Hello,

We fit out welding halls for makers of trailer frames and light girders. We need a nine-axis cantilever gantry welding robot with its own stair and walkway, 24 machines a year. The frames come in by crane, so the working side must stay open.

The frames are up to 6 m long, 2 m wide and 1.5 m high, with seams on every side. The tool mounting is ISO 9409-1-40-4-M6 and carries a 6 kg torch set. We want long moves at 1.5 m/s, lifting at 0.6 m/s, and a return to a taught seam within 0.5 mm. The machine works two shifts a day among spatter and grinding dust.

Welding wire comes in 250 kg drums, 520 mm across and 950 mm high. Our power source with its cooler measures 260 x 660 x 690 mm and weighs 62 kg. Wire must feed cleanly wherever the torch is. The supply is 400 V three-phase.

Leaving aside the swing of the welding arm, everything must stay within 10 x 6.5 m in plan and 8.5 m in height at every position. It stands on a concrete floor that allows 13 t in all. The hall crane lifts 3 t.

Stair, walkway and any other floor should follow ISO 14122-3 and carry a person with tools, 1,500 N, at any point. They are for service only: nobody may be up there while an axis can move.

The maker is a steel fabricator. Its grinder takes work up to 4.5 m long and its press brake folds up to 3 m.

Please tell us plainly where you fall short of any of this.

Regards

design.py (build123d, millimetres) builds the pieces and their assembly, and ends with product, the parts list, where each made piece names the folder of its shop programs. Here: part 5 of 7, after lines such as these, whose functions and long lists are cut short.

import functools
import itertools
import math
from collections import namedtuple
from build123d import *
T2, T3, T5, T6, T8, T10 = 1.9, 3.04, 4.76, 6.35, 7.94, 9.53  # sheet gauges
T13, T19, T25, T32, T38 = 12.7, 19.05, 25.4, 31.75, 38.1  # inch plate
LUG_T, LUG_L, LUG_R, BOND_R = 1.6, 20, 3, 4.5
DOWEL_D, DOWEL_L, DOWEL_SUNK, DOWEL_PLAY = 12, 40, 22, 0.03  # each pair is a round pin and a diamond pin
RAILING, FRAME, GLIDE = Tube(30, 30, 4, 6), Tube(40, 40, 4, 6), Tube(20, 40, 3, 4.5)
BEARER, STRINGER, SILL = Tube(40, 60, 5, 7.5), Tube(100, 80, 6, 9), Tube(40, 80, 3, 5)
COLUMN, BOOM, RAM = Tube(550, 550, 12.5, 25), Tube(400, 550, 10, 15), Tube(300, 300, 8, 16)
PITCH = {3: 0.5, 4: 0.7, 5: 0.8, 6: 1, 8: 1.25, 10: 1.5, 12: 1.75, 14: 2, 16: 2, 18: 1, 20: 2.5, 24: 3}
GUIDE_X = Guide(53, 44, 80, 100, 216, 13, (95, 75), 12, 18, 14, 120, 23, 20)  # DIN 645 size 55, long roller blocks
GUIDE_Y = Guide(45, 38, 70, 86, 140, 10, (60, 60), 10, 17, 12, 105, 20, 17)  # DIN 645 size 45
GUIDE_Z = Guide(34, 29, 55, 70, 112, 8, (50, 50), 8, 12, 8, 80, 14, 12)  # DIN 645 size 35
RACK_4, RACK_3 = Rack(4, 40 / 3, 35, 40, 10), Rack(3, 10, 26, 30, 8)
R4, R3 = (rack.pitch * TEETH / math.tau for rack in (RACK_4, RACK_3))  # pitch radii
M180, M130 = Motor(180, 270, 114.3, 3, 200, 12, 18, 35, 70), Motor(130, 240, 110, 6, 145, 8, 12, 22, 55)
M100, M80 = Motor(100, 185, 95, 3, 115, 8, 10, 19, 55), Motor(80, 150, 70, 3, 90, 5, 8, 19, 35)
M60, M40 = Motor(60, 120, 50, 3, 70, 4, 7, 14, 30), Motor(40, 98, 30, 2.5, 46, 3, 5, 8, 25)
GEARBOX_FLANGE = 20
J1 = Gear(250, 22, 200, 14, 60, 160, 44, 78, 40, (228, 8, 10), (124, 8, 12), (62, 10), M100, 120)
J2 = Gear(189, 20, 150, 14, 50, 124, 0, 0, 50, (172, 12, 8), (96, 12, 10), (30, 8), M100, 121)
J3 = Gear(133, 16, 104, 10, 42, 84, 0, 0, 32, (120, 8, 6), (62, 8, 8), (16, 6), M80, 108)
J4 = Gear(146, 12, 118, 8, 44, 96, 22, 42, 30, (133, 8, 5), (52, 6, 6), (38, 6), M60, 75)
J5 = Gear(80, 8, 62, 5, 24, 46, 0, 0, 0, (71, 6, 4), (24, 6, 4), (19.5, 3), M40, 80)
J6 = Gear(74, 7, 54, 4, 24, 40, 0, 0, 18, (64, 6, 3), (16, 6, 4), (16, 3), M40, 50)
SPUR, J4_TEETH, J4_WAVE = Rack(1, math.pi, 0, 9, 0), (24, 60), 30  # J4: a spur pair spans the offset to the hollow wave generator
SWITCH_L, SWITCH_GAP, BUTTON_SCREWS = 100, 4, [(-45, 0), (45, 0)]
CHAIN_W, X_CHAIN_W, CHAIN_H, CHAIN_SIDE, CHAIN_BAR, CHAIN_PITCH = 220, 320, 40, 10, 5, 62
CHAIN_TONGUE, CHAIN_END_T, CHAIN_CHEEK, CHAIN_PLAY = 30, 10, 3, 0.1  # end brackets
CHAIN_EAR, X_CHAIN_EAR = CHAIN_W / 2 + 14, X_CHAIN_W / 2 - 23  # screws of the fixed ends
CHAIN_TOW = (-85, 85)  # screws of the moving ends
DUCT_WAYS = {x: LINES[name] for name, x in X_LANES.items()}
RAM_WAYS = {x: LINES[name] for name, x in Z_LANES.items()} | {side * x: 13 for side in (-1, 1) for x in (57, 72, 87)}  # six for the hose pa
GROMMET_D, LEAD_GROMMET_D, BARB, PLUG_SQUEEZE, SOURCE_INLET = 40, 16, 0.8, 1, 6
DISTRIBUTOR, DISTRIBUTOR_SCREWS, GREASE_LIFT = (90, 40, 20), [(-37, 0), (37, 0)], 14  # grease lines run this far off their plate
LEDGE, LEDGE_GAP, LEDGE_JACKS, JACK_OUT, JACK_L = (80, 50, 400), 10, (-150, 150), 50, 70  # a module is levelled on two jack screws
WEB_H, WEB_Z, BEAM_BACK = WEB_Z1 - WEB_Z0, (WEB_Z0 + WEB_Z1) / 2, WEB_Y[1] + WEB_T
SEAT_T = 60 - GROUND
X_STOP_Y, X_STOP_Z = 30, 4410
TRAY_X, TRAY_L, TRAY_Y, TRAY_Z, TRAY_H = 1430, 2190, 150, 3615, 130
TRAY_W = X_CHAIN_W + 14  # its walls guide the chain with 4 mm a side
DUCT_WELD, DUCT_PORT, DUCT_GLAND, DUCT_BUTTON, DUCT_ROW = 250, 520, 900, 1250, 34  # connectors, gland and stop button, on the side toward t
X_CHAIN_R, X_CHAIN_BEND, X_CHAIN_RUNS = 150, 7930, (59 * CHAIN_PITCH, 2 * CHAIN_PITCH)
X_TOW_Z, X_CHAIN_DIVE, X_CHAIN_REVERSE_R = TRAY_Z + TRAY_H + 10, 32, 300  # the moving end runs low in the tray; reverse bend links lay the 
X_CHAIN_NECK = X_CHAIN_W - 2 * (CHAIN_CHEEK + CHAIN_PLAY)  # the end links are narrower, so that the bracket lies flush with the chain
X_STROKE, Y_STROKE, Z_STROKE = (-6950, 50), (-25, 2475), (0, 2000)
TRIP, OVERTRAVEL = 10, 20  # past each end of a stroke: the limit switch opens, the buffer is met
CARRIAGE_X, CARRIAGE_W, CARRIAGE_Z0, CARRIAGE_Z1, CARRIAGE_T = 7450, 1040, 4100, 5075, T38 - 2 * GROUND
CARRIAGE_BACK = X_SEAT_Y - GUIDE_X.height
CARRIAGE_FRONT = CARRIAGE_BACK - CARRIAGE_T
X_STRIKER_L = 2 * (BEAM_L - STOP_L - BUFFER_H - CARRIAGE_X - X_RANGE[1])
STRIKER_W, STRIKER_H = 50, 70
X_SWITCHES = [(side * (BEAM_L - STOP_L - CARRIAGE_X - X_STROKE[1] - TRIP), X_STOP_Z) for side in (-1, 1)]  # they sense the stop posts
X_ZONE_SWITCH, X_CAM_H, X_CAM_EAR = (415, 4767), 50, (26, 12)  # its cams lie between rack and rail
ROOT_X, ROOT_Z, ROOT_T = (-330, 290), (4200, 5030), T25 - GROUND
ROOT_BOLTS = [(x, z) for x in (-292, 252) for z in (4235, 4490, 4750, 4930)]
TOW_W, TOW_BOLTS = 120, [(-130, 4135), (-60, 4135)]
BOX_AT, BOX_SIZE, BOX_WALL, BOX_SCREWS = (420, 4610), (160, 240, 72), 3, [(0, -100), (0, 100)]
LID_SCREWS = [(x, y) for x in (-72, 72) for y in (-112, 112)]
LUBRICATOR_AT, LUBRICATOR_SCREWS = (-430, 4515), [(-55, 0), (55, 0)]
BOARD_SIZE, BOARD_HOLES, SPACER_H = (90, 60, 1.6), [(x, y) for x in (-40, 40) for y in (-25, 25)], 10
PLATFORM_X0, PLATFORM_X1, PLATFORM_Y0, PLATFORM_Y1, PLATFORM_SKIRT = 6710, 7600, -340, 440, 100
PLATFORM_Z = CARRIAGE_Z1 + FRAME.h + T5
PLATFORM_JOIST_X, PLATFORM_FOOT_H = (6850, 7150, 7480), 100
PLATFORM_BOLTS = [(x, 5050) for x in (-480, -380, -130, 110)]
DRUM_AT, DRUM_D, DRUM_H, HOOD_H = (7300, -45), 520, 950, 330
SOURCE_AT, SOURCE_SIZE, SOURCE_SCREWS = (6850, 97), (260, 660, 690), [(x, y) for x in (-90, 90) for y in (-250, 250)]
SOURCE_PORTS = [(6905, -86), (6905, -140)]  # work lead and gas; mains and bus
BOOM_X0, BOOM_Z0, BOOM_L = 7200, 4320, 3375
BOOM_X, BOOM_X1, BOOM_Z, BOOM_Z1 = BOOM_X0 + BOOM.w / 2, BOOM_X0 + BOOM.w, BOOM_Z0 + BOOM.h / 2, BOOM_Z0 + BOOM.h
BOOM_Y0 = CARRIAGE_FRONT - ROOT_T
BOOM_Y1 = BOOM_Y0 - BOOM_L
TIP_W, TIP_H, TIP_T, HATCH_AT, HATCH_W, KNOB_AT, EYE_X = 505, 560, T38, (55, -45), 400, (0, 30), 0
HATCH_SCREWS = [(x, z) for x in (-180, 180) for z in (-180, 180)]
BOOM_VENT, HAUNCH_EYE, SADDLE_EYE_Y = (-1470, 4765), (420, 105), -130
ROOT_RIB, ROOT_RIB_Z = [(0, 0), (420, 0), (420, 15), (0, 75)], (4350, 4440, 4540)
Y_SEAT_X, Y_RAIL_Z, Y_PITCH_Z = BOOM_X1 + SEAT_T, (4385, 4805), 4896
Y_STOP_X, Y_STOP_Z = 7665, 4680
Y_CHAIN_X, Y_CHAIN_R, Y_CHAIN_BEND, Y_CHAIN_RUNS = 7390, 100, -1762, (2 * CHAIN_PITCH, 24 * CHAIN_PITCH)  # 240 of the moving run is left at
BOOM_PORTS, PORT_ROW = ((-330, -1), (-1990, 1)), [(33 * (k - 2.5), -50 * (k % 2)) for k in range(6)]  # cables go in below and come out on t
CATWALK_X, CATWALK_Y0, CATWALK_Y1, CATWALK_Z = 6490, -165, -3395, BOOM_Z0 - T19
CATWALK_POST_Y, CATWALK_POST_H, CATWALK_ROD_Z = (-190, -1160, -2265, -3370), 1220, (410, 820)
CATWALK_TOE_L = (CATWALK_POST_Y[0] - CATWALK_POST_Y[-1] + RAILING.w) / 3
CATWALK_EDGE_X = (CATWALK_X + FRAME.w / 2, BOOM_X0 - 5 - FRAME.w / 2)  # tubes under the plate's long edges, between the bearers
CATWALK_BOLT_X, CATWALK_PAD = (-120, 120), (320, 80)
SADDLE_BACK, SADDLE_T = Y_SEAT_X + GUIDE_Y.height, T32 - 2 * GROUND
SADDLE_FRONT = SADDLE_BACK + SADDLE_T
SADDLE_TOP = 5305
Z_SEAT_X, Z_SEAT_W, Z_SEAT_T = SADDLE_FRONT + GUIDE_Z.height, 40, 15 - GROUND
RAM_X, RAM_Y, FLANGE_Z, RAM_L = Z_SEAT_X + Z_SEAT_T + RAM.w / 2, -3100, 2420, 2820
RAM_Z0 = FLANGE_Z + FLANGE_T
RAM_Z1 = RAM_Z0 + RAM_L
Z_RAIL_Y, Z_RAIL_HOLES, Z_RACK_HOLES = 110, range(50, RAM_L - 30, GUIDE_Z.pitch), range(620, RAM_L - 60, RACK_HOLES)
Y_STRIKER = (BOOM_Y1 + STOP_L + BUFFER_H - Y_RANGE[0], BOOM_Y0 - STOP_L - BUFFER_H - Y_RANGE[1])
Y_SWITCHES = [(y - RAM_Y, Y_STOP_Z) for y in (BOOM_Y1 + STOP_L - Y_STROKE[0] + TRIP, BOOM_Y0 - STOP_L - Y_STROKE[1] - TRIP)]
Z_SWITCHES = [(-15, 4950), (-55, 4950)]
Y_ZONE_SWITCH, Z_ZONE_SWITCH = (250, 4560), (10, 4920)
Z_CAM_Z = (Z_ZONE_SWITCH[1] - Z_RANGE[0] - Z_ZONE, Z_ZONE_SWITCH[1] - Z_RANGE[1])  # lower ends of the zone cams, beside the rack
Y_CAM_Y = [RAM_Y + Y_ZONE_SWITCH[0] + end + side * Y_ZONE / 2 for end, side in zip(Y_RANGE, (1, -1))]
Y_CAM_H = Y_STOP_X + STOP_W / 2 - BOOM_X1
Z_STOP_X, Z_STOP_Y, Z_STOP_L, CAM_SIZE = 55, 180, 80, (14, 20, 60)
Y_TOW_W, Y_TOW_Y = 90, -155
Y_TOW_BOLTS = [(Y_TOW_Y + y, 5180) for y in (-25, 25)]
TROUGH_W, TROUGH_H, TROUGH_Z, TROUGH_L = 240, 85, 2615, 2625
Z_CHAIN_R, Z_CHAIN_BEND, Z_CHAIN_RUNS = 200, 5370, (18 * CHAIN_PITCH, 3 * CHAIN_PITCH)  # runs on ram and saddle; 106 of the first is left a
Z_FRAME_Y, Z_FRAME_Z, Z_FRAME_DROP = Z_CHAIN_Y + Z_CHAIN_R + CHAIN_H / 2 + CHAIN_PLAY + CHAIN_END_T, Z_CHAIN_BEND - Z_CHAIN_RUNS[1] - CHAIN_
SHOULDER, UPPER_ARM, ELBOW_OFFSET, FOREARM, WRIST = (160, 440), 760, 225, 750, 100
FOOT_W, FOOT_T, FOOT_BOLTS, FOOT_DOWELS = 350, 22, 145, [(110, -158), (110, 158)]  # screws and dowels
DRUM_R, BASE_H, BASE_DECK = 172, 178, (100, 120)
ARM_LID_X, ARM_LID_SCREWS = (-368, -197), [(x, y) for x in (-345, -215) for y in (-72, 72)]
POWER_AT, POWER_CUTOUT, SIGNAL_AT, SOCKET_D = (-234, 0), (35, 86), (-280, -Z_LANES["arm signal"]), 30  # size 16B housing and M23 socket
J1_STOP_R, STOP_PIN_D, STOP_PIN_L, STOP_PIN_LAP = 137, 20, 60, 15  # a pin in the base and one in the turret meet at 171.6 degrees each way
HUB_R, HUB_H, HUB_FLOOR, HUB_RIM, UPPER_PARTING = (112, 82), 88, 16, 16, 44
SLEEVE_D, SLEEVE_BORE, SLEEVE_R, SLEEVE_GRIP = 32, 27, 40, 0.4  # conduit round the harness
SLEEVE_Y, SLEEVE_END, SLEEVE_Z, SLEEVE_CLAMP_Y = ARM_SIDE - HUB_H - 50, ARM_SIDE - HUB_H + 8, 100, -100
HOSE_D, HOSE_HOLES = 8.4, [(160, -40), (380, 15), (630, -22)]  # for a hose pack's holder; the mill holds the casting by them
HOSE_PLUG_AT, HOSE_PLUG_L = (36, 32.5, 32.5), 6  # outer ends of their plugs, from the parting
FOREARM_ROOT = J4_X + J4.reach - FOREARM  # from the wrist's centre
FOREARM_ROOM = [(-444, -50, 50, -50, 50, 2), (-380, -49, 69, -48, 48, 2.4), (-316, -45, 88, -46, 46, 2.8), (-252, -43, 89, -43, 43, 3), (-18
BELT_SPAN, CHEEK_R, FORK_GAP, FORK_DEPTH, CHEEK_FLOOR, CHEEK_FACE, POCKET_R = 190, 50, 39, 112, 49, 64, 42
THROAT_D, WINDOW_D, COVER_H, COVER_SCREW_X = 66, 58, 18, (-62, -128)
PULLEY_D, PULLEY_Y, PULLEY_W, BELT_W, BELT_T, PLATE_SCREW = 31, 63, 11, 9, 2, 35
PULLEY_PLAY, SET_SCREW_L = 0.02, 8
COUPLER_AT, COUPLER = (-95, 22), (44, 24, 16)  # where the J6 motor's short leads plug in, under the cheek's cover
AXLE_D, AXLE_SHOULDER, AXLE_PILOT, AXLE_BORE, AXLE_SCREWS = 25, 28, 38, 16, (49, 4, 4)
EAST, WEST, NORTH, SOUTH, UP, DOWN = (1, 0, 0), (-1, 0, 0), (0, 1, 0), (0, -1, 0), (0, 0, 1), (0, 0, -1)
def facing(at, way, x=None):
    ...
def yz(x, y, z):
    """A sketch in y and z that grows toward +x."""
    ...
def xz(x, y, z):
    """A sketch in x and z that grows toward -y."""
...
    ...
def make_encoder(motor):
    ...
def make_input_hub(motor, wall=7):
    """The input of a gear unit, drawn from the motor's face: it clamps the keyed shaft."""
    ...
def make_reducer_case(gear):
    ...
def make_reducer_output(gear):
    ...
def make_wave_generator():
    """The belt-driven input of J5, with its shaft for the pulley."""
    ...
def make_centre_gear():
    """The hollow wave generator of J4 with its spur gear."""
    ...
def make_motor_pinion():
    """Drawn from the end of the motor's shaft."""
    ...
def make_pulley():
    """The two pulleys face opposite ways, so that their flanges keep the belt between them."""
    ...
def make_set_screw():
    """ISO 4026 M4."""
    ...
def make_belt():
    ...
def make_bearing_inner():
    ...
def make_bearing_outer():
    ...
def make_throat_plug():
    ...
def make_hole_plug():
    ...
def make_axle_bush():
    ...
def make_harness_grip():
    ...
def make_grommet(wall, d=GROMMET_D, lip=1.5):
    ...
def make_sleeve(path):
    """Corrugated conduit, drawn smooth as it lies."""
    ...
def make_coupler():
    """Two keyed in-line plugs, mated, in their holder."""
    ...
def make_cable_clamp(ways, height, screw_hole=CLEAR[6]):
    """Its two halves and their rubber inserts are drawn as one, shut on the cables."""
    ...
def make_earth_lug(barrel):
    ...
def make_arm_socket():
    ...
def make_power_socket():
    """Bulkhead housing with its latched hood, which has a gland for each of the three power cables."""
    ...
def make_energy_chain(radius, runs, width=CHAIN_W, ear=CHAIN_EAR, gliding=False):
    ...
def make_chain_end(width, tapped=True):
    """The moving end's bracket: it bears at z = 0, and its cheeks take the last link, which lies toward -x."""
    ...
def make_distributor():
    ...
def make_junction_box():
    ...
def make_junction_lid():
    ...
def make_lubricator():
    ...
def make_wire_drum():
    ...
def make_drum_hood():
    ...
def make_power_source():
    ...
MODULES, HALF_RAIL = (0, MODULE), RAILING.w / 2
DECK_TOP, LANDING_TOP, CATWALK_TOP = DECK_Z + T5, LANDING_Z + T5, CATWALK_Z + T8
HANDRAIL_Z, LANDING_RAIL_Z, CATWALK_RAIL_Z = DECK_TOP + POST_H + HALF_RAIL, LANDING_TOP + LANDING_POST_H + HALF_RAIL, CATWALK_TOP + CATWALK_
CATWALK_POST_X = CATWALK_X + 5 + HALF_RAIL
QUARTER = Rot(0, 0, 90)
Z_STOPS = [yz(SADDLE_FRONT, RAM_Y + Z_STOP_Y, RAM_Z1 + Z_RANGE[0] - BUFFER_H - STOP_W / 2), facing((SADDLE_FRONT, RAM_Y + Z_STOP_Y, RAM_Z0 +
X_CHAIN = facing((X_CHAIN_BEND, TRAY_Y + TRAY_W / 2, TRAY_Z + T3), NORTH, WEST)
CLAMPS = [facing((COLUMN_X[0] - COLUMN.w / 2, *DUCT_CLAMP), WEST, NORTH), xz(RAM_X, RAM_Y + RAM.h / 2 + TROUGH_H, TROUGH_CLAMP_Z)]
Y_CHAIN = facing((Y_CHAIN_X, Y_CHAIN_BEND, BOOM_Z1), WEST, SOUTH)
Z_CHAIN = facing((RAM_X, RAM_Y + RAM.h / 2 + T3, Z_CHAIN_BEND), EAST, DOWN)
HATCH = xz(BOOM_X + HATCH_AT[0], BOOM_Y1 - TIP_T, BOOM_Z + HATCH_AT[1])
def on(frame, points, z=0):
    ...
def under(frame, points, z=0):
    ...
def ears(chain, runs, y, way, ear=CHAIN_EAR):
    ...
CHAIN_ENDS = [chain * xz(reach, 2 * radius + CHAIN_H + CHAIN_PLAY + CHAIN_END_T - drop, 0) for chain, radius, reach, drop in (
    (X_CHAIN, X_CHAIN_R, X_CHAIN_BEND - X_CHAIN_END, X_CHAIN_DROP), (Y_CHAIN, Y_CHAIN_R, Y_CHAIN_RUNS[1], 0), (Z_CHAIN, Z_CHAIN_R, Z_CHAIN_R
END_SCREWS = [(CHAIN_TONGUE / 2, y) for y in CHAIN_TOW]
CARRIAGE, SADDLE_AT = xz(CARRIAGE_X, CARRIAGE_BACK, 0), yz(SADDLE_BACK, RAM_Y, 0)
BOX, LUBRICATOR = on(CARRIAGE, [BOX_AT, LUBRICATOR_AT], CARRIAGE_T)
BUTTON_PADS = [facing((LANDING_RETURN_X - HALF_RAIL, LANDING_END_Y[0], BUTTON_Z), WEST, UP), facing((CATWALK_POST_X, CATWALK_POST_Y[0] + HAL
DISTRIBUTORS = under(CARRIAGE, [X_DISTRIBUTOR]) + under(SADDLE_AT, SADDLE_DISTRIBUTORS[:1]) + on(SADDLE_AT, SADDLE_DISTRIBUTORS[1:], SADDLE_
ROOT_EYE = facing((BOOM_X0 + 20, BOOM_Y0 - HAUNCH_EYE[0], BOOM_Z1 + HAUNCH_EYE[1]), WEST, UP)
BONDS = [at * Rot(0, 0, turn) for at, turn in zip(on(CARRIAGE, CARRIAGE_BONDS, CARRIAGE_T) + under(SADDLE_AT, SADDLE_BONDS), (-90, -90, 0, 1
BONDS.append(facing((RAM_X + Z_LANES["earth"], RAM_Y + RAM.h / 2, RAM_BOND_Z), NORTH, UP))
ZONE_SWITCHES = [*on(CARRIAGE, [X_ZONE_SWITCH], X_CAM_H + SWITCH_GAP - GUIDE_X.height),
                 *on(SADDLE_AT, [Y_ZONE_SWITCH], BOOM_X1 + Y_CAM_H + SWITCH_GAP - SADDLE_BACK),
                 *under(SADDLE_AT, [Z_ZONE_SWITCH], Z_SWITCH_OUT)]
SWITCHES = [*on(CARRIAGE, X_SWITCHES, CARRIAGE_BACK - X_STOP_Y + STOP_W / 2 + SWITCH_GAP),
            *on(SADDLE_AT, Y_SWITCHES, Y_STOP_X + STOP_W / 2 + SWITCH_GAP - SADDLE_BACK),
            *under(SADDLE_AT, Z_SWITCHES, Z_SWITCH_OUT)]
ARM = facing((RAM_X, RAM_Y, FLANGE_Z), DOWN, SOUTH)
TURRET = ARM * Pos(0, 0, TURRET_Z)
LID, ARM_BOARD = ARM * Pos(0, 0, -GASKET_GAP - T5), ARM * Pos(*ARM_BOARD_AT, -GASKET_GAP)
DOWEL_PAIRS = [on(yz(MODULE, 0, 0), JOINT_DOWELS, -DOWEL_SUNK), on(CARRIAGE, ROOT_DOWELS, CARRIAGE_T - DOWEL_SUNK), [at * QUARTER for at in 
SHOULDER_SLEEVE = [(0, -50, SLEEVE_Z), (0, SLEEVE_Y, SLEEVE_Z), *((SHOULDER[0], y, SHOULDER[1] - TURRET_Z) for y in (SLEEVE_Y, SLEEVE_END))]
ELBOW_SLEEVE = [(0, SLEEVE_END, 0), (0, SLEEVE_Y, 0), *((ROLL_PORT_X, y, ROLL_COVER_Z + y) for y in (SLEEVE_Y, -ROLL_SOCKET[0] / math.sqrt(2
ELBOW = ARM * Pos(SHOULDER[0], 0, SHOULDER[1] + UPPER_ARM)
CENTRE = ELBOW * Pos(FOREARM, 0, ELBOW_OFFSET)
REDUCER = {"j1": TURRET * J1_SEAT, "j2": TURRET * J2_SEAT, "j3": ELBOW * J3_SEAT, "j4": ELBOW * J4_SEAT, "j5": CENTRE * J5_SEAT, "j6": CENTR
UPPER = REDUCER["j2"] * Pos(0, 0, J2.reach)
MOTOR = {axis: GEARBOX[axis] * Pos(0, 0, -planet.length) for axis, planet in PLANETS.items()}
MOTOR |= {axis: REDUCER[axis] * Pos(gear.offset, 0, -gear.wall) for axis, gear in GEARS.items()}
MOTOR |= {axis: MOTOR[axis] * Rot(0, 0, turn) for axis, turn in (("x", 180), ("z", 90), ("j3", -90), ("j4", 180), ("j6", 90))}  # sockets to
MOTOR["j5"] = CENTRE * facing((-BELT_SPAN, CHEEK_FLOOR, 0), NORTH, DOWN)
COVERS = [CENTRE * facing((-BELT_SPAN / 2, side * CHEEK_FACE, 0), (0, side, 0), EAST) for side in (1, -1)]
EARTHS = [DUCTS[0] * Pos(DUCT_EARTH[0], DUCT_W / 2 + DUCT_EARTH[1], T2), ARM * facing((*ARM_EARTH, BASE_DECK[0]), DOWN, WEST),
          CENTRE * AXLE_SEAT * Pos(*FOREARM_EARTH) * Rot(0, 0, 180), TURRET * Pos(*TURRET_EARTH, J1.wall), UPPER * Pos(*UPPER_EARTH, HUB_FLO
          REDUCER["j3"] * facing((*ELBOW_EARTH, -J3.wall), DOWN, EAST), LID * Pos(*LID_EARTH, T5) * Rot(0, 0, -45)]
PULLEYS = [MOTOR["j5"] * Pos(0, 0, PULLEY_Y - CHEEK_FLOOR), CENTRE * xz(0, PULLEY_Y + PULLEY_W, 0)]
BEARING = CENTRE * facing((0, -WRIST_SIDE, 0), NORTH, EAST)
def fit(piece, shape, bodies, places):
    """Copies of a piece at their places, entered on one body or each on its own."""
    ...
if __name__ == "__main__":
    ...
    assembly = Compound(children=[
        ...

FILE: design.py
        *fit("Motor 60 encoder", make_encoder(M60), "elbow", [MOTOR["j4"]]),  # Motor 60 encoder
        *fit("Motor 40 stator", make_stator(M40), ["forearm", "wrist"], [MOTOR["j5"], MOTOR["j6"]]),  # Motor 40 stator
        *fit("Motor 40 rotor", make_rotor(M40), ["j5 rotor", "j6 rotor"], [MOTOR["j5"], MOTOR["j6"]]),  # Motor 40 rotor
        *fit("Motor 40 brake", make_brake(M40), ["forearm", "wrist"], [MOTOR["j5"], MOTOR["j6"]]),  # Motor 40 brake
        *fit("Motor 40 encoder", make_encoder(M40), ["forearm", "wrist"], [MOTOR["j5"], MOTOR["j6"]]),  # Motor 40 encoder
        *fit("Carriage plate", make_carriage_plate(), "carriage", [CARRIAGE * Pos(0, WEB_Z, 0)]),  # Carriage plate
        *fit("X striker", make_x_striker(), "carriage", [yz(CARRIAGE_X - X_STRIKER_L / 2, CARRIAGE_BACK + STRIKER_H / 2, X_STOP_Z)]),  # X striker
        *fit("X tow arm", make_x_tow_arm(), "carriage", [Pos(CARRIAGE_X + TOW_BOLTS[1][0] + 25, TRAY_Y + (TRAY_W + CHAIN_W) / 2, X_TOW_Z) * Rot(0, 0, 180)]),  # X tow arm
        *fit("X tow rib", make_x_tow_rib(), "carriage", [yz(CARRIAGE_X + (TOW_BOLTS[0][0] + TOW_BOLTS[1][0] - T8) / 2, CARRIAGE_BACK + T8, X_TOW_Z + T8)]),  # X tow rib
        *fit("X tow screw", make_screw(12, 25), "carriage", under(CARRIAGE, TOW_BOLTS, -T8)),  # X tow screw
        *fit("Limit switch", make_limit_switch(), ["carriage"] * 2 + ["saddle"] * 4, SWITCHES),  # Limit switch
        *fit("Lock nut", make_nut(18), ["carriage"] * 2 + ["saddle"] * 4, on(CARRIAGE, X_SWITCHES, CARRIAGE_T) + on(SADDLE_AT, Y_SWITCHES, SADDLE_T) + under(SADDLE_AT, Z_SWITCHES)),  # Lock nut
        *fit("Zone switch", make_limit_switch(), ["carriage", "saddle", "saddle"], ZONE_SWITCHES),  # Zone switch
        *fit("Zone nut", make_nut(18), ["carriage", "saddle", "saddle"], on(CARRIAGE, [X_ZONE_SWITCH], CARRIAGE_T) + on(SADDLE_AT, [Y_ZONE_SWITCH], SADDLE_T) + under(SADDLE_AT, [Z_ZONE_SWITCH])),  # Zone nut
        *fit("Junction box", make_junction_box(), "carriage", [BOX]),  # Junction box
        *fit("Junction lid", make_junction_lid(), "carriage", [BOX * Pos(0, 0, BOX_SIZE[2])]),  # Junction lid
        *fit("Box screw", make_screw(6, 16), "carriage", on(BOX, BOX_SCREWS, 2 * BOX_WALL) + on(LUBRICATOR, LUBRICATOR_SCREWS, 6)),  # Box screw
        *fit("Box lid screw", make_screw(4, 12), "carriage", on(BOX, LID_SCREWS, BOX_SIZE[2] + BOX_WALL)),  # Box lid screw
        *fit("Button screw", make_screw(4, 12), ["frame"] * 2 + ["carriage"] * 2, [at for pad in BUTTON_PADS for at in on(pad, BUTTON_SCREWS, T10 + 4)]),  # Button screw
        *fit("Button pad", make_button_pad(), ["frame", "carriage"], BUTTON_PADS),  # Button pad
        *fit("Sensor board", make_sensor_board(), "carriage", [BOX * Pos(0, 0, 2 * BOX_WALL + SPACER_H)]),  # Sensor board
        *fit("Encoder board", make_encoder_board(), "ram", [ARM_BOARD * Pos(0, 0, SPACER_H)]),  # Encoder board
        *fit("Spacer", make_spacer(), ["carriage"] * 4 + ["ram"] * 4, on(BOX, BOARD_HOLES, 2 * BOX_WALL) + on(ARM_BOARD, BOARD_HOLES)),  # Spacer
        *fit("Board screw", make_screw(3, 6), ["carriage"] * 4 + ["ram"] * 4, on(BOX, BOARD_HOLES, 2 * BOX_WALL + SPACER_H + BOARD_SIZE[2]) + on(ARM_BOARD, BOARD_HOLES, SPACER_H + BOARD_SIZE[2])),  # Board screw
        *fit("Lubricator", make_lubricator(), "carriage", [LUBRICATOR]),  # Lubricator
        *fit("Grease distributor", make_distributor(), ["carriage", "saddle", "saddle"], DISTRIBUTORS),  # Grease distributor
        *fit("Distributor screw", make_screw(6, 30), ["carriage"] * 2 + ["saddle"] * 4, [at for place in DISTRIBUTORS for at in on(place, DISTRIBUTOR_SCREWS, DISTRIBUTOR[2])]),  # Distributor screw
        *fit("Platform foot", make_platform_foot(), "carriage", [xz(CARRIAGE_X, CARRIAGE_BACK + T10, CARRIAGE_Z1)]),  # Platform foot
        *fit("Platform joist", make_platform_joist(), "carriage", [xz(x, PLATFORM_Y1 - 15, CARRIAGE_Z1 + FRAME.h / 2) for x in PLATFORM_JOIST_X]),  # Platform joist
        *fit("Platform knee", make_platform_knee(), "carriage", [yz(x + FRAME.w / 2, CARRIAGE_BACK + T10, CARRIAGE_Z1) for x in PLATFORM_JOIST_X]),  # Platform knee
        *fit("Platform deck", make_platform_deck(), "carriage", [facing((PLATFORM_X0, PLATFORM_Y1, PLATFORM_Z), DOWN, EAST)]),  # Platform deck
        *fit("Drum holder", make_drum_holder(), "carriage", [Pos(*DRUM_AT, PLATFORM_Z)]),  # Drum holder
        *fit("Platform screw", make_screw(12, 30), "carriage", under(CARRIAGE, PLATFORM_BOLTS, -T10)),  # Platform screw
        *fit("Wire drum", make_wire_drum(), "carriage", [Pos(*DRUM_AT, PLATFORM_Z)]),  # Wire drum
        *fit("Drum hood", make_drum_hood(), "carriage", [Pos(*DRUM_AT, PLATFORM_Z + DRUM_H)]),  # Drum hood
        *fit("Power source", make_power_source(), "carriage", [Pos(*SOURCE_AT, PLATFORM_Z)]),  # Power source
        *fit("Source screw", make_screw(8, 20), "carriage", under(Pos(*SOURCE_AT, PLATFORM_Z), SOURCE_SCREWS, -T5)),  # Source screw
        *fit("Root flange", make_root_flange(), "carriage", [xz(CARRIAGE_X, CARRIAGE_FRONT, WEB_Z)]),  # Root flange
        *fit("Boom tube", make_boom_tube(), "carriage", [xz(BOOM_X, BOOM_Y0, BOOM_Z)]),  # Boom tube
        *fit("Boom tip", make_boom_tip(), "carriage", [xz(BOOM_X, BOOM_Y1, BOOM_Z)]),  # Boom tip
        *fit("Haunch", make_haunch(), "carriage", [facing((x, BOOM_Y0, BOOM_Z1), WEST, SOUTH) for x in (BOOM_X0 + 20 + T13, BOOM_X1 - 20)]),  # Haunch
        *fit("Root rib", make_root_rib(), "carriage", [facing((BOOM_X0, BOOM_Y0, z + T13), DOWN, SOUTH) for z in ROOT_RIB_Z]),  # Root rib
        *fit("Y lower seat", make_y_lower_seat(), "carriage", [xz(BOOM_X1 + SEAT_T / 2, BOOM_Y0, Y_RAIL_Z[0])]),  # Y lower seat
        *fit("Y upper seat", make_y_upper_seat(), "carriage", [xz(BOOM_X1 + SEAT_T / 2, BOOM_Y0, Y_TOP_SEAT_Z)]),  # Y upper seat
        *fit("Root screw", make_screw(20, 55), "carriage", on(CARRIAGE, ROOT_BOLTS, CARRIAGE_T + ROOT_T)),  # Root screw
        *fit("Dowel", make_dowel(DOWEL_D, DOWEL_L), ["frame", "carriage", "ram"], [pair[0] for pair in DOWEL_PAIRS]),  # Dowel
        *fit("Diamond pin", make_diamond_pin(DOWEL_D, DOWEL_L, DOWEL_SUNK), ["frame", "carriage", "ram"], [pair[1] for pair in DOWEL_PAIRS]),  # Diamond pin
        *fit("Y zone cam", make_y_zone_cam(), "carriage", [Pos(BOOM_X1 + Y_CAM_H / 2, y, Y_ZONE_SWITCH[1] - T13 / 2) for y in Y_CAM_Y]),  # Y zone cam
        *fit("Grommet", make_grommet(BOOM.wall), "carriage", [facing((Y_CHAIN_X + x, y + dy, BOOM_Z + side * BOOM.h / 2), (0, 0, side)) for y, side in BOOM_PORTS for x, dy in PORT_ROW]),  # Grommet
        *fit("Deck grommet", make_grommet(T5), "carriage", [facing((*at, PLATFORM_Z - T5), DOWN) for at in SOURCE_PORTS]),  # Deck grommet
        *fit("Boom hatch", make_boom_hatch(), "carriage", [HATCH]),  # Boom hatch
        *fit("Hatch screw", make_screw(6, 12), "carriage", on(HATCH, HATCH_SCREWS, T5)),  # Hatch screw
        *fit("Hatch knob", make_hatch_knob(), "carriage", on(HATCH, [KNOB_AT], T5)),  # Hatch knob
        *fit("Knob nut", make_nut(8), "carriage", under(HATCH, [KNOB_AT])),  # Knob nut
        *fit("Eye bolt", make_eye_bolt(), ["carriage", "carriage", "saddle"], [Pos(BOOM_X + EYE_X, BOOM_Y1 - TIP_T / 2, BOOM_Z + TIP_H / 2) * Rot(0, 0, -30), ROOT_EYE, Pos(SADDLE_BACK + SADDLE_T / 2, RAM_Y + SADDLE_EYE_Y, SADDLE_TOP) * QUARTER]),  # Eye bolt
        *fit("Eye nut", make_nut(16), "carriage", under(ROOT_EYE, [(0, 0)], -T13)),  # Eye nut
        *fit("Catwalk pad", make_catwalk_pad(), "carriage", [Pos(BOOM_X, y, CATWALK_Z) for y in CATWALK_POST_Y]),  # Catwalk pad
        *fit("Catwalk bearer", make_catwalk_bearer(), "carriage", [yz(CATWALK_X, y, CATWALK_Z - BEARER.h / 2) for y in CATWALK_POST_Y]),  # Catwalk bearer
        *fit("Catwalk plate", make_catwalk_plate(), "carriage", [Pos(CATWALK_X, y, CATWALK_Z) for y in (CATWALK_Y1, (CATWALK_Y0 + CATWALK_Y1) / 2)]),  # Catwalk plate
        *fit("Catwalk post", make_catwalk_post(), "carriage", [Pos(CATWALK_POST_X, y, CATWALK_TOP) * QUARTER for y in CATWALK_POST_Y] + [Pos(BOOM_X0 - 10 - HALF_RAIL, CATWALK_POST_Y[-1], CATWALK_TOP)]),  # Catwalk post
        *fit("Catwalk handrail", make_catwalk_handrail(), "carriage", [xz(CATWALK_POST_X, CATWALK_POST_Y[0] + HALF_RAIL, CATWALK_RAIL_Z)]),  # Catwalk handrail
        *fit("Catwalk end rail", make_catwalk_end_rail(), "carriage", [yz(CATWALK_POST_X + HALF_RAIL, CATWALK_POST_Y[-1], CATWALK_RAIL_Z)]),  # Catwalk end rail
        *fit("Catwalk rod", make_catwalk_rod(), "carriage", [xz(CATWALK_POST_X, CATWALK_POST_Y[0] + HALF_RAIL, CATWALK_TOP + z) for z in CATWALK_ROD_Z]),  # Catwalk rod
        *fit("Catwalk end rod", make_catwalk_end_rod(), "carriage", [yz(CATWALK_POST_X + HALF_RAIL, CATWALK_POST_Y[-1], CATWALK_TOP + z) for z in CATWALK_ROD_Z]),  # Catwalk end rod
        *fit("Catwalk toe board", make_catwalk_toe_board(), "carriage", [yz(CATWALK_POST_X - HALF_RAIL - T5, CATWALK_POST_Y[-1] - HALF_RAIL + k * CATWALK_TOE_L, CATWALK_TOP) for k in range(3)]),  # Catwalk toe board
        *fit("Catwalk end toe board", make_catwalk_end_toe_board(), "carriage", [xz(CATWALK_POST_X, CATWALK_POST_Y[-1] - HALF_RAIL, CATWALK_TOP)]),  # Catwalk end toe board
        *fit("Catwalk short edge", make_catwalk_short_edge(), "carriage", [xz(x, CATWALK_POST_Y[0] - BEARER.w / 2, CATWALK_Z - FRAME.h / 2) for x in CATWALK_EDGE_X]),  # Catwalk short edge
        *fit("Catwalk long edge", make_catwalk_long_edge(), "carriage", [xz(x, y - BEARER.w / 2, CATWALK_Z - FRAME.h / 2) for x in CATWALK_EDGE_X for y in CATWALK_POST_Y[1:3]]),  # Catwalk long edge
        *fit("Catwalk screw", make_screw(12, 20), "carriage", [facing((BOOM_X + x, y, CATWALK_Z - BEARER.wall), DOWN) for y in CATWALK_POST_Y for x in CATWALK_BOLT_X]),  # Catwalk screw
        *fit("Saddle plate", make_saddle_plate(), "saddle", [SADDLE_AT * Pos(0, WEB_Z, 0)]),  # Saddle plate
        *fit("Y striker", make_y_striker(), "saddle", [xz(SADDLE_BACK - STRIKER_H / 2 - 10, Y_STRIKER[1], Y_STOP_Z)]),  # Y striker
        *fit("Z stop", make_z_stop(), "saddle", Z_STOPS),  # Z stop
        *fit("Y tow arm", make_y_tow_arm(), "saddle", [facing((Y_CHAIN_X - CHAIN_W / 2, RAM_Y + Y_TOW_Y + Y_TOW_W / 2, Y_TOW_Z), UP, SOUTH)]),  # Y tow arm
        *fit("Y tow screw", make_screw(8, 20), "saddle", under(SADDLE_AT, Y_TOW_BOLTS, -T8)),  # Y tow screw
        *fit("Chain outrigger", make_chain_outrigger(), "saddle", [xz(SADDLE_FRONT + HALF_RAIL, Z_FRAME_Y + RAILING.w, Z_FRAME_Z)]),  # Chain outrigger
        *fit("Chain crossbar", make_chain_crossbar(), "saddle", [yz(CROSSBAR_X, Z_FRAME_Y + HALF_RAIL, Z_FRAME_Z)]),  # Chain crossbar
        *fit("Cable stirrup", make_cable_stirrup(), "saddle", [xz(RAM_X + 55, Z_FRAME_Y + HALF_RAIL + T8 / 2, Z_FRAME_Z - HALF_RAIL)]),  # Cable stirrup
        *fit("Ram flange", make_ram_flange(), "ram", [Pos(RAM_X, RAM_Y, FLANGE_Z)]),  # Ram flange
        *fit("Ram tube", make_ram_tube(), "ram", [Pos(RAM_X, RAM_Y, RAM_Z0)]),  # Ram tube
        *fit("Ram cap", make_ram_cap(), "ram", [Pos(RAM_X, RAM_Y, RAM_Z1)]),  # Ram cap
        *fit("Z rail seat", make_z_rail_seat(), "ram", [Pos(Z_SEAT_X + Z_SEAT_T / 2, RAM_Y + y, RAM_Z0) for y in (-Z_RAIL_Y, Z_RAIL_Y)]),  # Z rail seat
        *fit("Z rack seat", make_z_rack_seat(), "ram", [Pos(Z_SEAT_X + Z_SEAT_T / 2, RAM_Y + R3 + rack_line(RACK_3), RAM_Z0)]),  # Z rack seat
        *fit("Switch cam", make_switch_cam(), "ram", [Pos(RAM_X - (RAM.w + CAM_SIZE[0]) / 2, RAM_Y + y, z - below) for (y, z), below in zip(Z_SWITCHES, (Z_STROKE[0] - TRIP, Z_STROKE[1] + TRIP + CAM_SIZE[2]))]),  # Switch cam
        *fit("Z zone cam", make_z_zone_cam(), "ram", [Pos(RAM_X - (RAM.w + CAM_SIZE[0]) / 2, RAM_Y + Z_ZONE_SWITCH[0], z) for z in Z_CAM_Z]),  # Z zone cam
        *fit("Ram trough", make_ram_trough(), "ram", [facing((RAM_X - TROUGH_W / 2, RAM_Y + RAM.h / 2, TROUGH_Z), NORTH, UP)]),  # Ram trough
        *fit("Clamp bridge", make_clamp_bridge(), "ram", [CLAMPS[1] * Pos(0, 0, -T5)]),  # Clamp bridge
        *fit("X chain", make_energy_chain(X_CHAIN_R, X_CHAIN_RUNS, X_CHAIN_W, X_CHAIN_EAR, gliding=True), "frame", [X_CHAIN]),  # X chain
        *fit("Y chain", make_energy_chain(Y_CHAIN_R, Y_CHAIN_RUNS), "carriage", [Y_CHAIN]),  # Y chain
        *fit("Z chain", make_energy_chain(Z_CHAIN_R, Z_CHAIN_RUNS, ear=CHAIN_TOW[1]), "ram", [Z_CHAIN]),  # Z chain
        *fit("X chain end", make_chain_end(X_CHAIN_NECK), "carriage", CHAIN_ENDS[:1]),  # X chain end
        *fit("Y chain end", make_chain_end(CHAIN_W), "saddle", CHAIN_ENDS[1:2]),  # Y chain end
        *fit("Z chain end", make_chain_end(CHAIN_W, tapped=False), "saddle", CHAIN_ENDS[2:]),  # Z chain end
        *fit("Chain end screw", make_screw(6, 16), ["carriage"] * 2 + ["saddle"] * 4, under(CHAIN_ENDS[0], END_SCREWS, -T8) + under(CHAIN_ENDS[1], END_SCREWS, -T8) + on(CHAIN_ENDS[2], END_SCREWS, CHAIN_END_T - 6)),  # Chain end screw
        *fit("Chain screw", make_screw(6, 16), ["frame"] * 2 + ["carriage"] * 2, ears(X_CHAIN, X_CHAIN_RUNS, CHAIN_BAR, NORTH, X_CHAIN_EAR) + ears(Y_CHAIN, Y_CHAIN_RUNS, CHAIN_BAR, NORTH)),  # Chain screw
        *fit("Z chain screw", make_screw(6, 16), "ram", ears(Z_CHAIN, Z_CHAIN_RUNS, CHAIN_BAR, NORTH, CHAIN_TOW[1])),  # Z chain screw
        *fit("Chain nut", make_nut(6), "frame", ears(X_CHAIN, X_CHAIN_RUNS, -T3, SOUTH, X_CHAIN_EAR)),  # Chain nut
        *fit("Duct cable clamp", make_cable_clamp(DUCT_WAYS, DUCT_ROW), "frame", CLAMPS[:1]),  # Duct cable clamp
        *fit("Duct clamp screw", make_screw(6, 60), "frame", on(CLAMPS[0], clamp_screws(DUCT_WAYS), DUCT_ROW + clamp_over(DUCT_WAYS))),  # Duct clamp screw
        *fit("Ram cable clamp", make_cable_clamp(RAM_WAYS, clamp_over(RAM_WAYS), 6), "ram", CLAMPS[1:]),  # Ram cable clamp
        *fit("Ram clamp screw", make_screw(6, 30), "ram", under(CLAMPS[1], clamp_screws(RAM_WAYS), -T5)),  # Ram clamp screw
        *fit("Arm base", make_arm_base(), "ram", [ARM]),  # Arm base
        *fit("Foot screw", make_screw(16, 50), "ram", on(ARM, fours([(0, 0)], 2 * FOOT_BOLTS), FOOT_T + 1)),  # Foot screw

        *fit("Earth lug", make_earth_lug(LUG_R), ["frame", "ram", "forearm", "turret", "upper arm", "elbow", "ram"], EARTHS),  # Earth lug
        *fit("Earth screw", make_screw(6, 10), ["frame", "ram", "forearm", "turret", "upper arm", "elbow", "ram"], [at * Pos(0, 0, LUG_T) for at in EARTHS]),  # Earth screw
        *fit("Bonding lug", make_earth_lug(BOND_R), ["carriage"] * 2 + ["saddle"] * 2 + ["ram"], BONDS),  # Bonding lug
        *fit("Bonding screw", make_screw(6, 10), ["carriage"] * 2 + ["saddle"] * 2 + ["ram"], [at * Pos(0, 0, LUG_T) for at in BONDS]),  # Bonding screw
        *fit("Base lid", make_base_lid(), "ram", [LID]),  # Base lid
        *fit("Lid gasket", make_lid_gasket(), "ram", [LID * Pos(0, 0, T5)]),  # Lid gasket
        *fit("Power socket", make_power_socket(), "ram", under(LID, [POWER_AT])),  # Power socket
        *fit("Base lid screw", make_screw(5, 16), "ram", under(LID, ARM_LID_SCREWS)),  # Base lid screw
        *fit("Arm socket", make_arm_socket(), "ram", under(LID, [SIGNAL_AT])),  # Arm socket
        *fit("Socket screw", make_screw(3, 8), "ram", under(LID, SOCKET_SCREWS, -3)),  # Socket screw
        *fit("Turret", make_turret(), "turret", [TURRET]),  # Turret
        *fit("Stop pin", make_dowel(STOP_PIN_D, STOP_PIN_L), ["ram", "turret"], [ARM * Pos(0, -J1_STOP_R, BASE_DECK[0]), ARM * Pos(0, J1_STOP_R, BASE_DECK[0] + STOP_PIN_L - STOP_PIN_LAP)]),  # Stop pin
        *fit("Harness grip", make_harness_grip(), "turret", [TURRET * Pos(0, 0, J1.wall)]),  # Harness grip
        *fit("Shoulder sleeve", make_sleeve(SHOULDER_SLEEVE), "turret", [TURRET]),  # Shoulder sleeve
        *fit("Sleeve clamp", make_cable_clamp(SLEEVE_WAY, SLEEVE_Z - J1.wall), "turret", [TURRET * Pos(0, SLEEVE_CLAMP_Y, J1.wall)]),  # Sleeve clamp
        *fit("Sleeve screw", make_screw(6, 100), "turret", on(TURRET * Pos(0, SLEEVE_CLAMP_Y), clamp_screws(SLEEVE_WAY), SLEEVE_Z + clamp_over(SLEEVE_WAY))),  # Sleeve screw
        *fit("Upper arm", make_upper_arm(), "upper arm", [UPPER]),  # Upper arm
        *fit("Shoulder ring", make_shoulder_ring(), "upper arm", [UPPER * Pos(0, 0, HUB_FLOOR)]),  # Shoulder ring
        *fit("Elbow ring", make_elbow_ring(), "upper arm", [UPPER * Pos(UPPER_ARM, 0, HUB_FLOOR)]),  # Elbow ring
        *fit("Hole plug", make_hole_plug(), "upper arm", [UPPER * facing((*at, UPPER_PARTING + side * z), (0, 0, side)) for side in (-1, 1) for at, z in zip(HOSE_HOLES, HOSE_PLUG_AT)]),  # Hole plug
        *fit("Shoulder cap", make_shoulder_cap(), "upper arm", [UPPER * Pos(0, 0, HUB_H)]),  # Shoulder cap
        *fit("Elbow cap", make_elbow_cap(), "upper arm", [UPPER * Pos(UPPER_ARM, 0, HUB_H)]),  # Elbow cap
        *fit("Cap grommet", make_grommet(T3, lip=(GROMMET_D - SLEEVE_D) / 2 - 0.2), "upper arm", on(UPPER, [(0, 0), (UPPER_ARM, 0)], HUB_H + T3)),  # Cap grommet
        *fit("Cap screw", make_screw(4, 12), "upper arm", [at for x, radius, _ in HUBS for at in on(UPPER, ring(2 * radius - 23, 4, x), HUB_H + T3)]),  # Cap screw
        *fit("Elbow", make_elbow(), "elbow", [ELBOW]),  # Elbow
        *fit("Cable tube", make_cable_tube(), "elbow", [REDUCER["j4"]]),  # Cable tube
        *fit("Roll motor cover", make_roll_motor_cover(), "elbow", [ELBOW * ROLL_COVER_SEAT]),  # Roll motor cover
        *fit("Elbow sleeve", make_sleeve(ELBOW_SLEEVE), "elbow", [ELBOW]),  # Elbow sleeve
        *fit("Roll cover screw", make_screw(4, 12), "elbow", on(ELBOW * ROLL_COVER_SEAT, ROLL_COVER_SCREWS, 4)),  # Roll cover screw
        *fit("Forearm", make_forearm(), "forearm", [CENTRE]),  # Forearm
        *fit("Forearm cover", make_forearm_cover(), "forearm", COVERS),  # Forearm cover
        *fit("Cover screw", make_screw(4, 12), "forearm", [at * Pos(x + BELT_SPAN / 2, 0, CHEEK_FLOOR - CHEEK_FACE + 4) for at in COVERS for x in COVER_SCREW_X]),  # Cover screw
        *fit("Throat plug", make_throat_plug(), "forearm", [CENTRE * yz(-FORK_DEPTH, 0, 0)]),  # Throat plug
        *fit("Belt motor plate", make_belt_motor_plate(), "forearm", [CENTRE * facing((-BELT_SPAN, CHEEK_FLOOR, 0), NORTH, EAST)]),  # Belt motor plate
        *fit("Tension screw", make_screw(4, 8), "forearm", on(MOTOR["j5"], [(-PLATE_SCREW, 0), (PLATE_SCREW, 0)], T3)),  # Tension screw
        *fit("Pulley", make_pulley(), ["j5 rotor", "j5 input"], PULLEYS),  # Pulley
        *fit("Set screw", make_set_screw(), ["j5 rotor", "j5 input"], [at * facing((-M40.shaft / 2 - SET_SCREW_L, 0, PULLEY_W / 2), WEST) for at in PULLEYS]),  # Set screw
        *fit("Belt", make_belt(), "forearm", [CENTRE * xz(-BELT_SPAN / 2, PULLEY_Y + (PULLEY_W + BELT_W) / 2, 0)]),  # Belt
        *fit("Stub axle", make_stub_axle(), "forearm", [CENTRE * AXLE_SEAT]),  # Stub axle
        *fit("Axle bush", make_axle_bush(), "forearm", on(CENTRE * AXLE_SEAT, [(0, 0)], 5)),  # Axle bush
        *fit("Axle screw", make_screw(4, 12), "forearm", on(CENTRE * AXLE_SEAT, ring(*AXLE_SCREWS[:2]), 5)),  # Axle screw
        *fit("Wrist coupler", make_coupler(), "forearm", on(CENTRE * AXLE_SEAT, [COUPLER_AT])),  # Wrist coupler
        *fit("Coupler screw", make_screw(4, 25), "forearm", on(CENTRE * AXLE_SEAT, [COUPLER_AT], COUPLER[2])),  # Coupler screw
        *fit("Bearing inner ring", make_bearing_inner(), "forearm", [BEARING]),  # Bearing inner ring
        *fit("Bearing outer ring", make_bearing_outer(), "wrist", [BEARING]),  # Bearing outer ring
        *fit("Wrist", make_wrist(), "wrist", [CENTRE * facing((0, 0, 0), EAST, DOWN)]),  # Wrist
        *fit("Wrist ring", make_wrist_ring(), "wrist", [REDUCER["j6"] * Pos(0, 0, -J6.wall)]),  # Wrist ring
        *fit("Tool flange", make_tool_flange(), "flange", [REDUCER["j6"] * Pos(0, 0, J6.reach)]),  # Tool flange
        *fit("J1 case", make_reducer_case(J1), "turret", [REDUCER["j1"]]),  # J1 case
        *fit("J1 output", make_reducer_output(J1), "ram", [REDUCER["j1"]]),  # J1 output
        *fit("J1 input", make_input_hub(J1.motor, 5), "j1 rotor", [MOTOR["j1"]]),  # J1 input
        *fit("J1 case screw", make_screw(10, 40), "turret", on(REDUCER["j1"], ring(*J1.case[:2]), J1.flange)),  # J1 case screw
        *fit("J1 output screw", make_screw(12, 40), "ram", on(REDUCER["j1"], ring(*J1.output[:2]), J1.reach + BASE_DECK[1] - BASE_DECK[0])),  # J1 output screw
        *fit("J1 motor screw", make_screw(8, 25), "turret", under(MOTOR["j1"], ring(J1.motor.pcd, 4), -J1.motor.flange)),  # J1 motor screw
        *fit("J2 case", make_reducer_case(J2), "turret", [REDUCER["j2"]]),  # J2 case
        *fit("J2 output", make_reducer_output(J2), "upper arm", [REDUCER["j2"]]),  # J2 output
        *fit("J2 input", make_input_hub(J2.motor, 5), "j2 rotor", [MOTOR["j2"]]),  # J2 input
        *fit("J2 case screw", make_screw(8, 35), "turret", on(REDUCER["j2"], ring(*J2.case[:2]), J2.flange)),  # J2 case screw
        *fit("J2 output screw", make_screw(10, 40), "upper arm", on(REDUCER["j2"], ring(*J2.output[:2]), J2.reach + HUB_FLOOR + T5)),  # J2 output screw
        *fit("J2 motor screw", make_screw(8, 25), "turret", under(MOTOR["j2"], ring(J2.motor.pcd, 4), -J2.motor.flange)),  # J2 motor screw
        *fit("J3 case", make_reducer_case(J3), "elbow", [REDUCER["j3"]]),  # J3 case
        *fit("J3 output", make_reducer_output(J3), "upper arm", [REDUCER["j3"]]),  # J3 output
        *fit("J3 input", make_input_hub(J3.motor, 5), "j3 rotor", [MOTOR["j3"]]),  # J3 input
        *fit("J3 case screw", make_screw(6, 25), "elbow", on(REDUCER["j3"], ring(*J3.case[:2]), J3.flange)),  # J3 case screw
        *fit("J3 output screw", make_screw(8, 35), "upper arm", on(REDUCER["j3"], ring(*J3.output[:2]), J3.reach + HUB_FLOOR + T5)),  # J3 output screw
        *fit("J3 motor screw", make_screw(5, 16), "elbow", under(MOTOR["j3"], ring(J3.motor.pcd, 4), -J3.motor.flange)),  # J3 motor screw
        *fit("J4 case", make_reducer_case(J4), "elbow", [REDUCER["j4"]]),  # J4 case
        *fit("J4 output", make_reducer_output(J4), "forearm", [REDUCER["j4"]]),  # J4 output
        *fit("J4 input", make_centre_gear(), "j4 input", [REDUCER["j4"]]),  # J4 input
        *fit("J4 pinion", make_motor_pinion(), "j4 rotor", [MOTOR["j4"] * Pos(0, 0, J4.motor.shaft_l)]),  # J4 pinion
        *fit("J4 case screw", make_screw(5, 20), "elbow", on(REDUCER["j4"], ring(*J4.case[:2]), J4.flange)),  # J4 case screw
        *fit("J4 output screw", make_screw(6, 25), "forearm", on(REDUCER["j4"], ring(*J4.output[:2]), J4.reach + FOREARM_ROOM[0][0] - FOREARM_ROOT)),  # J4 output screw
        *fit("J4 motor screw", make_screw(4, 14), "elbow", under(MOTOR["j4"], ring(J4.motor.pcd, 4), -J4.motor.flange)),  # J4 motor screw
        *fit("J5 case", make_reducer_case(J5), "forearm", [REDUCER["j5"]]),  # J5 case
        *fit("J5 output", make_reducer_output(J5), "wrist", [REDUCER["j5"]]),  # J5 output
        *fit("J5 input", make_wave_generator(), "j5 input", [REDUCER["j5"]]),  # J5 input
        *fit("J5 case screw", make_screw(4, 16), "forearm", under(REDUCER["j5"], ring(*J5.case[:2]))),  # J5 case screw
        *fit("J5 output screw", make_screw(4, 12), "wrist", on(REDUCER["j5"], ring(*J5.output[:2]), J5.reach + 5)),  # J5 output screw
        *fit("J5 motor screw", make_screw(3, 8), "forearm", under(MOTOR["j5"], ring(J5.motor.pcd, 4), -J5.motor.flange)),  # J5 motor screw
        *fit("J6 case", make_reducer_case(J6), "wrist", [REDUCER["j6"]]),  # J6 case
        *fit("J6 output", make_reducer_output(J6), "flange", [REDUCER["j6"]]),  # J6 output
        *fit("J6 input", make_input_hub(J6.motor, 5), "j6 rotor", [MOTOR["j6"]]),  # J6 input
        *fit("J6 case screw", make_screw(3, 30), "wrist", on(REDUCER["j6"], ring(*J6.case[:2]), J6.flange)),  # J6 case screw
        *fit("J6 output screw", make_screw(4, 12), "flange", on(REDUCER["j6"], ring(*J6.output[:2]), J6.reach + 4)),  # J6 output screw
        *fit("J6 motor screw", make_screw(3, 12), "wrist", under(MOTOR["j6"], ring(J6.motor.pcd, 4), -J6.motor.flange)),  # J6 motor screw
    ])

    LIGHT_GREY, CHARCOAL, GRAPHITE, ARM_WHITE = "#a6a6a1 paint", "#53555c paint", "#36373c paint", "#cfcfcd paint"
    BLACK, MOTOR_GREY, GEAR_GREY, BLACK_STEEL = "#1b1b1e paint", "#858583 paint", "#757678 paint", "blackened steel"
    SERVO = {motor: f"AC servo motor {motor.frame} frame, {volts} V {watts} W, with 24 V brake of {brake} N m and absolute encoder for 3.6 to 14 V"
             for motor, volts, watts, brake in ((M180, 400, 5000, 32), (M130, 400, 3000, 16), (M100, 400, 2000, 8), (M80, 400, 750, 3.2), (M60, 400, 400, 1.5), (M40, 230, 100, 0.35))}
    REDUCERS = {gear: f"{kind} reducer {gear.od} mm, {gear.ratio}:1, with output bearing and lip seal" for gear, kind in ((J1, "hollow cycloidal"), (J2, "cycloidal"), (J3, "cycloidal"), (J4, "hollow strain wave"), (J5, "strain wave"), (J6, "strain wave"))}
    REDUCERS[J4] = f"hollow strain wave reducer {J4.od} mm, {J4_WAVE}:1, with {J4_TEETH[1]}-tooth input gear, output bearing and lip seal"

    def made(material, finish, *names):
        return {name: {"folder": name.lower().replace(" ", "_"), "material": material, "finish": finish} for name in names}

    def bought(name, finish, grams, threads=()):
        return {"bought": name, "finish": finish, "grams": grams} | ({"threads": threads} if threads else {})

    def cap_screws(size, *names):
        return {name: {"bought": f"ISO4762 {size}", "finish": BLACK_STEEL} for name in names}

    def thread(m, start, end, male=False):
        return {"male": male, "d": m, "pitch": PITCH[m], "from": start, "to": end}

    def tapped(m, points, z, depth):
        return [thread(m, (x, y, z), (x, y, z + depth)) for x, y in points]

    def block_threads(guide):
        return tapped(guide.block_m, fours([(0, 0)], *guide.holes), guide.height, -guide.depth)

    def gearbox_name(planet):
        return f"planetary gearbox {planet.flange} mm, {planet.ratio}:1, 3 arcmin"

    def gearbox_threads(planet):
        return tapped(planet.motor.m, ring(planet.motor.pcd, 4), -planet.length, 24) + tapped(planet.m, ring(planet.pcd, 4), 0, -GEARBOX_FLANGE)

    def output_threads(gear):
        return tapped(gear.output[2], ring(*gear.output[:2]), gear.reach, -2 * gear.output[2] - 2)

    BOX_THREADS = tapped(4, LID_SCREWS, BOX_SIZE[2], -14) + tapped(3, BOARD_HOLES, 2 * BOX_WALL, -5)

    pieces = {
        **made("structural steel S355", LIGHT_GREY, "Base plate", "Column shaft", "Column cap", "Diaphragm", "Flare side", "Flare front", "Column head", "Beam flange",
               "Bottom chord", "Top chord", "Front web", "Back web", "Beam rib", "Beam pad", "X lower seat", "X upper seat", "Beam ledge", "X zone cam"),
        **made("structural steel S355", CHARCOAL, "X stop plate", "Stop post", "Walkway stringer", "Walkway joist", "Walkway post", "Long handrail", "Short handrail",
               "Return handrail", "End handrail", "Front handrail", "Landing joist", "Landing trimmer", "Landing post", "Landing handrail", "Landing end handrail", "Landing return",
               "Stair sill", "Lower stringer", "Upper stringer", "First post", "Stair post", "Stair handrail", "Carriage plate", "X striker", "X tow arm",
               "Platform joist", "Root flange", "Boom tube", "Boom tip", "Haunch", "Root rib", "Y lower seat", "Y upper seat", "Catwalk pad", "Catwalk bearer",
               "Catwalk post", "Catwalk handrail", "Catwalk end rail", "Catwalk short edge", "Catwalk long edge", "Saddle plate", "Y striker", "Z stop", "Y tow arm", "Chain outrigger", "Ram flange", "Ram tube",
               "Ram cap", "Z rail seat", "Z rack seat", "Switch cam", "Y zone cam", "Z zone cam", "Gate stile", "Gate rail"),
        **made("structural steel S355", GRAPHITE, "Glide bar", "Tray arm"),
        **made("mild steel S235", CHARCOAL, "Walkway knee", "Deck plate", "Post pad", "Handrail cap", "Landing bracket", "Bracket foot", "Landing plate", "Stair foot",
               "Step", "Stair head", "Lower duct", "Upper duct", "Duct lid", "Cable fan", "Platform foot", "Platform knee", "Platform deck", "Drum holder", "Boom hatch",
               "Catwalk plate", "Long toe board", "Short toe board", "End toe board", "Landing toe board", "Landing end toe board", "Catwalk toe board", "Catwalk end toe board", "Chain crossbar", "Cable stirrup", "Button pad", "Lock pad", "X tow rib"),
        **made("mild steel S235", GRAPHITE, "Tray", "Entry tray", "Tray foot", "Ram trough", "Clamp bridge", "Glide ramp"),
        **made("mild steel S235", LIGHT_GREY, "Long rod", "Short rod", "Return rod", "End rod", "Landing rod", "Landing end rod", "Landing return rod", "Stair rod", "Gate rod",
               "Front rod", "Catwalk rod", "Catwalk end rod"),
        **made("cast iron", ARM_WHITE, "Arm base", "Turret"),
        **made("aluminium A356", ARM_WHITE, "Upper arm", "Elbow", "Forearm"),
        **made("mild steel S235", ARM_WHITE, "Base lid"),
        **made("aluminium 5052-H32", GEAR_GREY, "Shoulder cap", "Elbow cap"),
        **made("PA12", "#b4b4b2 plastic", "Roll motor cover", "Forearm cover"),
        **made("acetal (POM)", "#1c1c1f plastic", "Cable tube"),
        **made("mild steel S235", "zinc steel", "Belt motor plate"),
        **made("structural steel S355", BLACK_STEEL, "Shoulder ring", "Elbow ring"),
        **made("rubber NBR", "black rubber", "Lid gasket"),
        **made("steel C45", BLACK_STEEL, "Stub axle", "Tool flange"),
        **made("aluminium 6061-T6", GEAR_GREY, "Wrist", "Wrist ring"),
        **made("FR4", "green plastic", "Sensor board", "Encoder board"),
        **cap_screws("M3x6", "Board screw"),
        **cap_screws("M3x8", "Socket screw", "J5 motor screw"),
        **cap_screws("M3x12", "J6 motor screw"),
        **cap_screws("M3x30", "J6 case screw"),
        **cap_screws("M4x8", "Tension screw"),
        **cap_screws("M4x12", "Box lid screw", "Button screw", "Cap screw", "Roll cover screw", "Cover screw", "Axle screw", "J5 output screw", "J6 output screw"),
        **cap_screws("M4x14", "J4 motor screw"),
        **cap_screws("M4x16", "J5 case screw"),
        **cap_screws("M4x25", "Coupler screw"),
        **cap_screws("M5x16", "J3 motor screw", "Base lid screw", "Guard screw"),
        **cap_screws("M5x20", "J4 case screw"),
        **cap_screws("M6x10", "Earth screw", "Bonding screw"),
        **cap_screws("M6x12", "Hatch screw"),
        **cap_screws("M6x16", "Box screw", "Chain screw", "Z chain screw", "Chain end screw", "Scanner screw"),
        **cap_screws("M6x25", "J3 case screw", "J4 output screw", "Cam screw"),
        **cap_screws("M6x30", "Ram clamp screw", "Distributor screw"),
        **cap_screws("M6x60", "Duct clamp screw"),
        **cap_screws("M6x100", "Sleeve screw"),
        **cap_screws("M8x12", "Duct screw"),
        **cap_screws("M8x20", "Source screw", "Y tow screw"),
        **cap_screws("M8x25", "Y motor screw", "J1 motor screw", "J2 motor screw"),
        **cap_screws("M8x30", "Z rail screw"),
        **cap_screws("M8x35", "Y rack screw", "Z rack screw", "J2 case screw", "J3 output screw"),
        **cap_screws("M8x40", "Z block screw"),
        **cap_screws("M8x45", "Y gearbox screw"),
        **cap_screws("M10x20", "Tray screw"),
        **cap_screws("M10x40", "J1 case screw", "J2 output screw"),
        **cap_screws("M10x45", "Y block screw", "X rack screw", "Z gearbox screw"),
        **cap_screws("M10x55", "X gearbox screw"),
        **cap_screws("M12x20", "Joist screw", "Catwalk screw"),
        **cap_screws("M12x25", "Bracket screw", "Stair screw", "X tow screw"),
        **cap_screws("M12x30", "Platform screw"),
        **cap_screws("M12x40", "X block screw", "Y rail screw", "J1 output screw", "X motor screw", "Z motor screw"),
        **cap_screws("M14x45", "X rail screw"),
        **cap_screws("M16x50", "Foot screw"),
        **cap_screws("M16x80", "Stop screw"),
        **cap_screws("M16x90", "Joint screw"),
        **cap_screws("M20x55", "Head screw", "Root screw"),
        **cap_screws(f"M20x{JACK_L}", "Jack screw"),
        "Column anchor": bought("bonded anchor bolt M24 with washer and nut", BLACK_STEEL, 400, [thread(24, (0, 0, 0), (0, 0, -T38), True)]),
        "Joint nut": {"bought": "ISO4032 M16"},
        "Stop nut": {"bought": "ISO4032 M16"},
        "Buffer": bought("polyurethane buffer 50 x 60 with M12 stud", "#d8d6cc plastic", 160, [thread(12, (0, 0, 0), (0, 0, -20), True)]),
        "Stair anchor": bought("bonded anchor bolt M12 with washer and nut", BLACK_STEEL, 45, [thread(12, (0, 0, 0), (0, 0, -T6), True)]),
        "Lid screw": {"bought": "TAPPING 4.2x9.5"},
        "Base connector": bought("modular heavy-duty connector 400 V 70 A with earth, keyed", "grey paint", 1400),
        "Stop button": bought("emergency stop button in housing, two channels, 24 V 3 A", "#c0281e plastic", 180),
        "Fitting screw": {"bought": "TAPPING 4.2x9.5"},
        "X rail": bought("linear guide size 55: profile rail and sealed long roller blocks, C 170 kN", "steel", 119400),
        "X block": bought("linear guide size 55: profile rail and sealed long roller blocks, C 170 kN", "steel", 5600, block_threads(GUIDE_X)),
        "Y rail": bought("linear guide size 45: profile rail and sealed runner blocks", "steel", 34500),
        "Y block": bought("linear guide size 45: profile rail and sealed runner blocks", "steel", 2700, block_threads(GUIDE_Y)),
        "Z rail": bought("linear guide size 35: profile rail and sealed runner blocks", "steel", 17500),
        "Z block": bought("linear guide size 35: profile rail and sealed runner blocks", "steel", 1450, block_threads(GUIDE_Z)),
        "X rack": bought("rack and pinion set X, module 4, hardened and ground, 20 teeth", BLACK_STEEL, 85000),
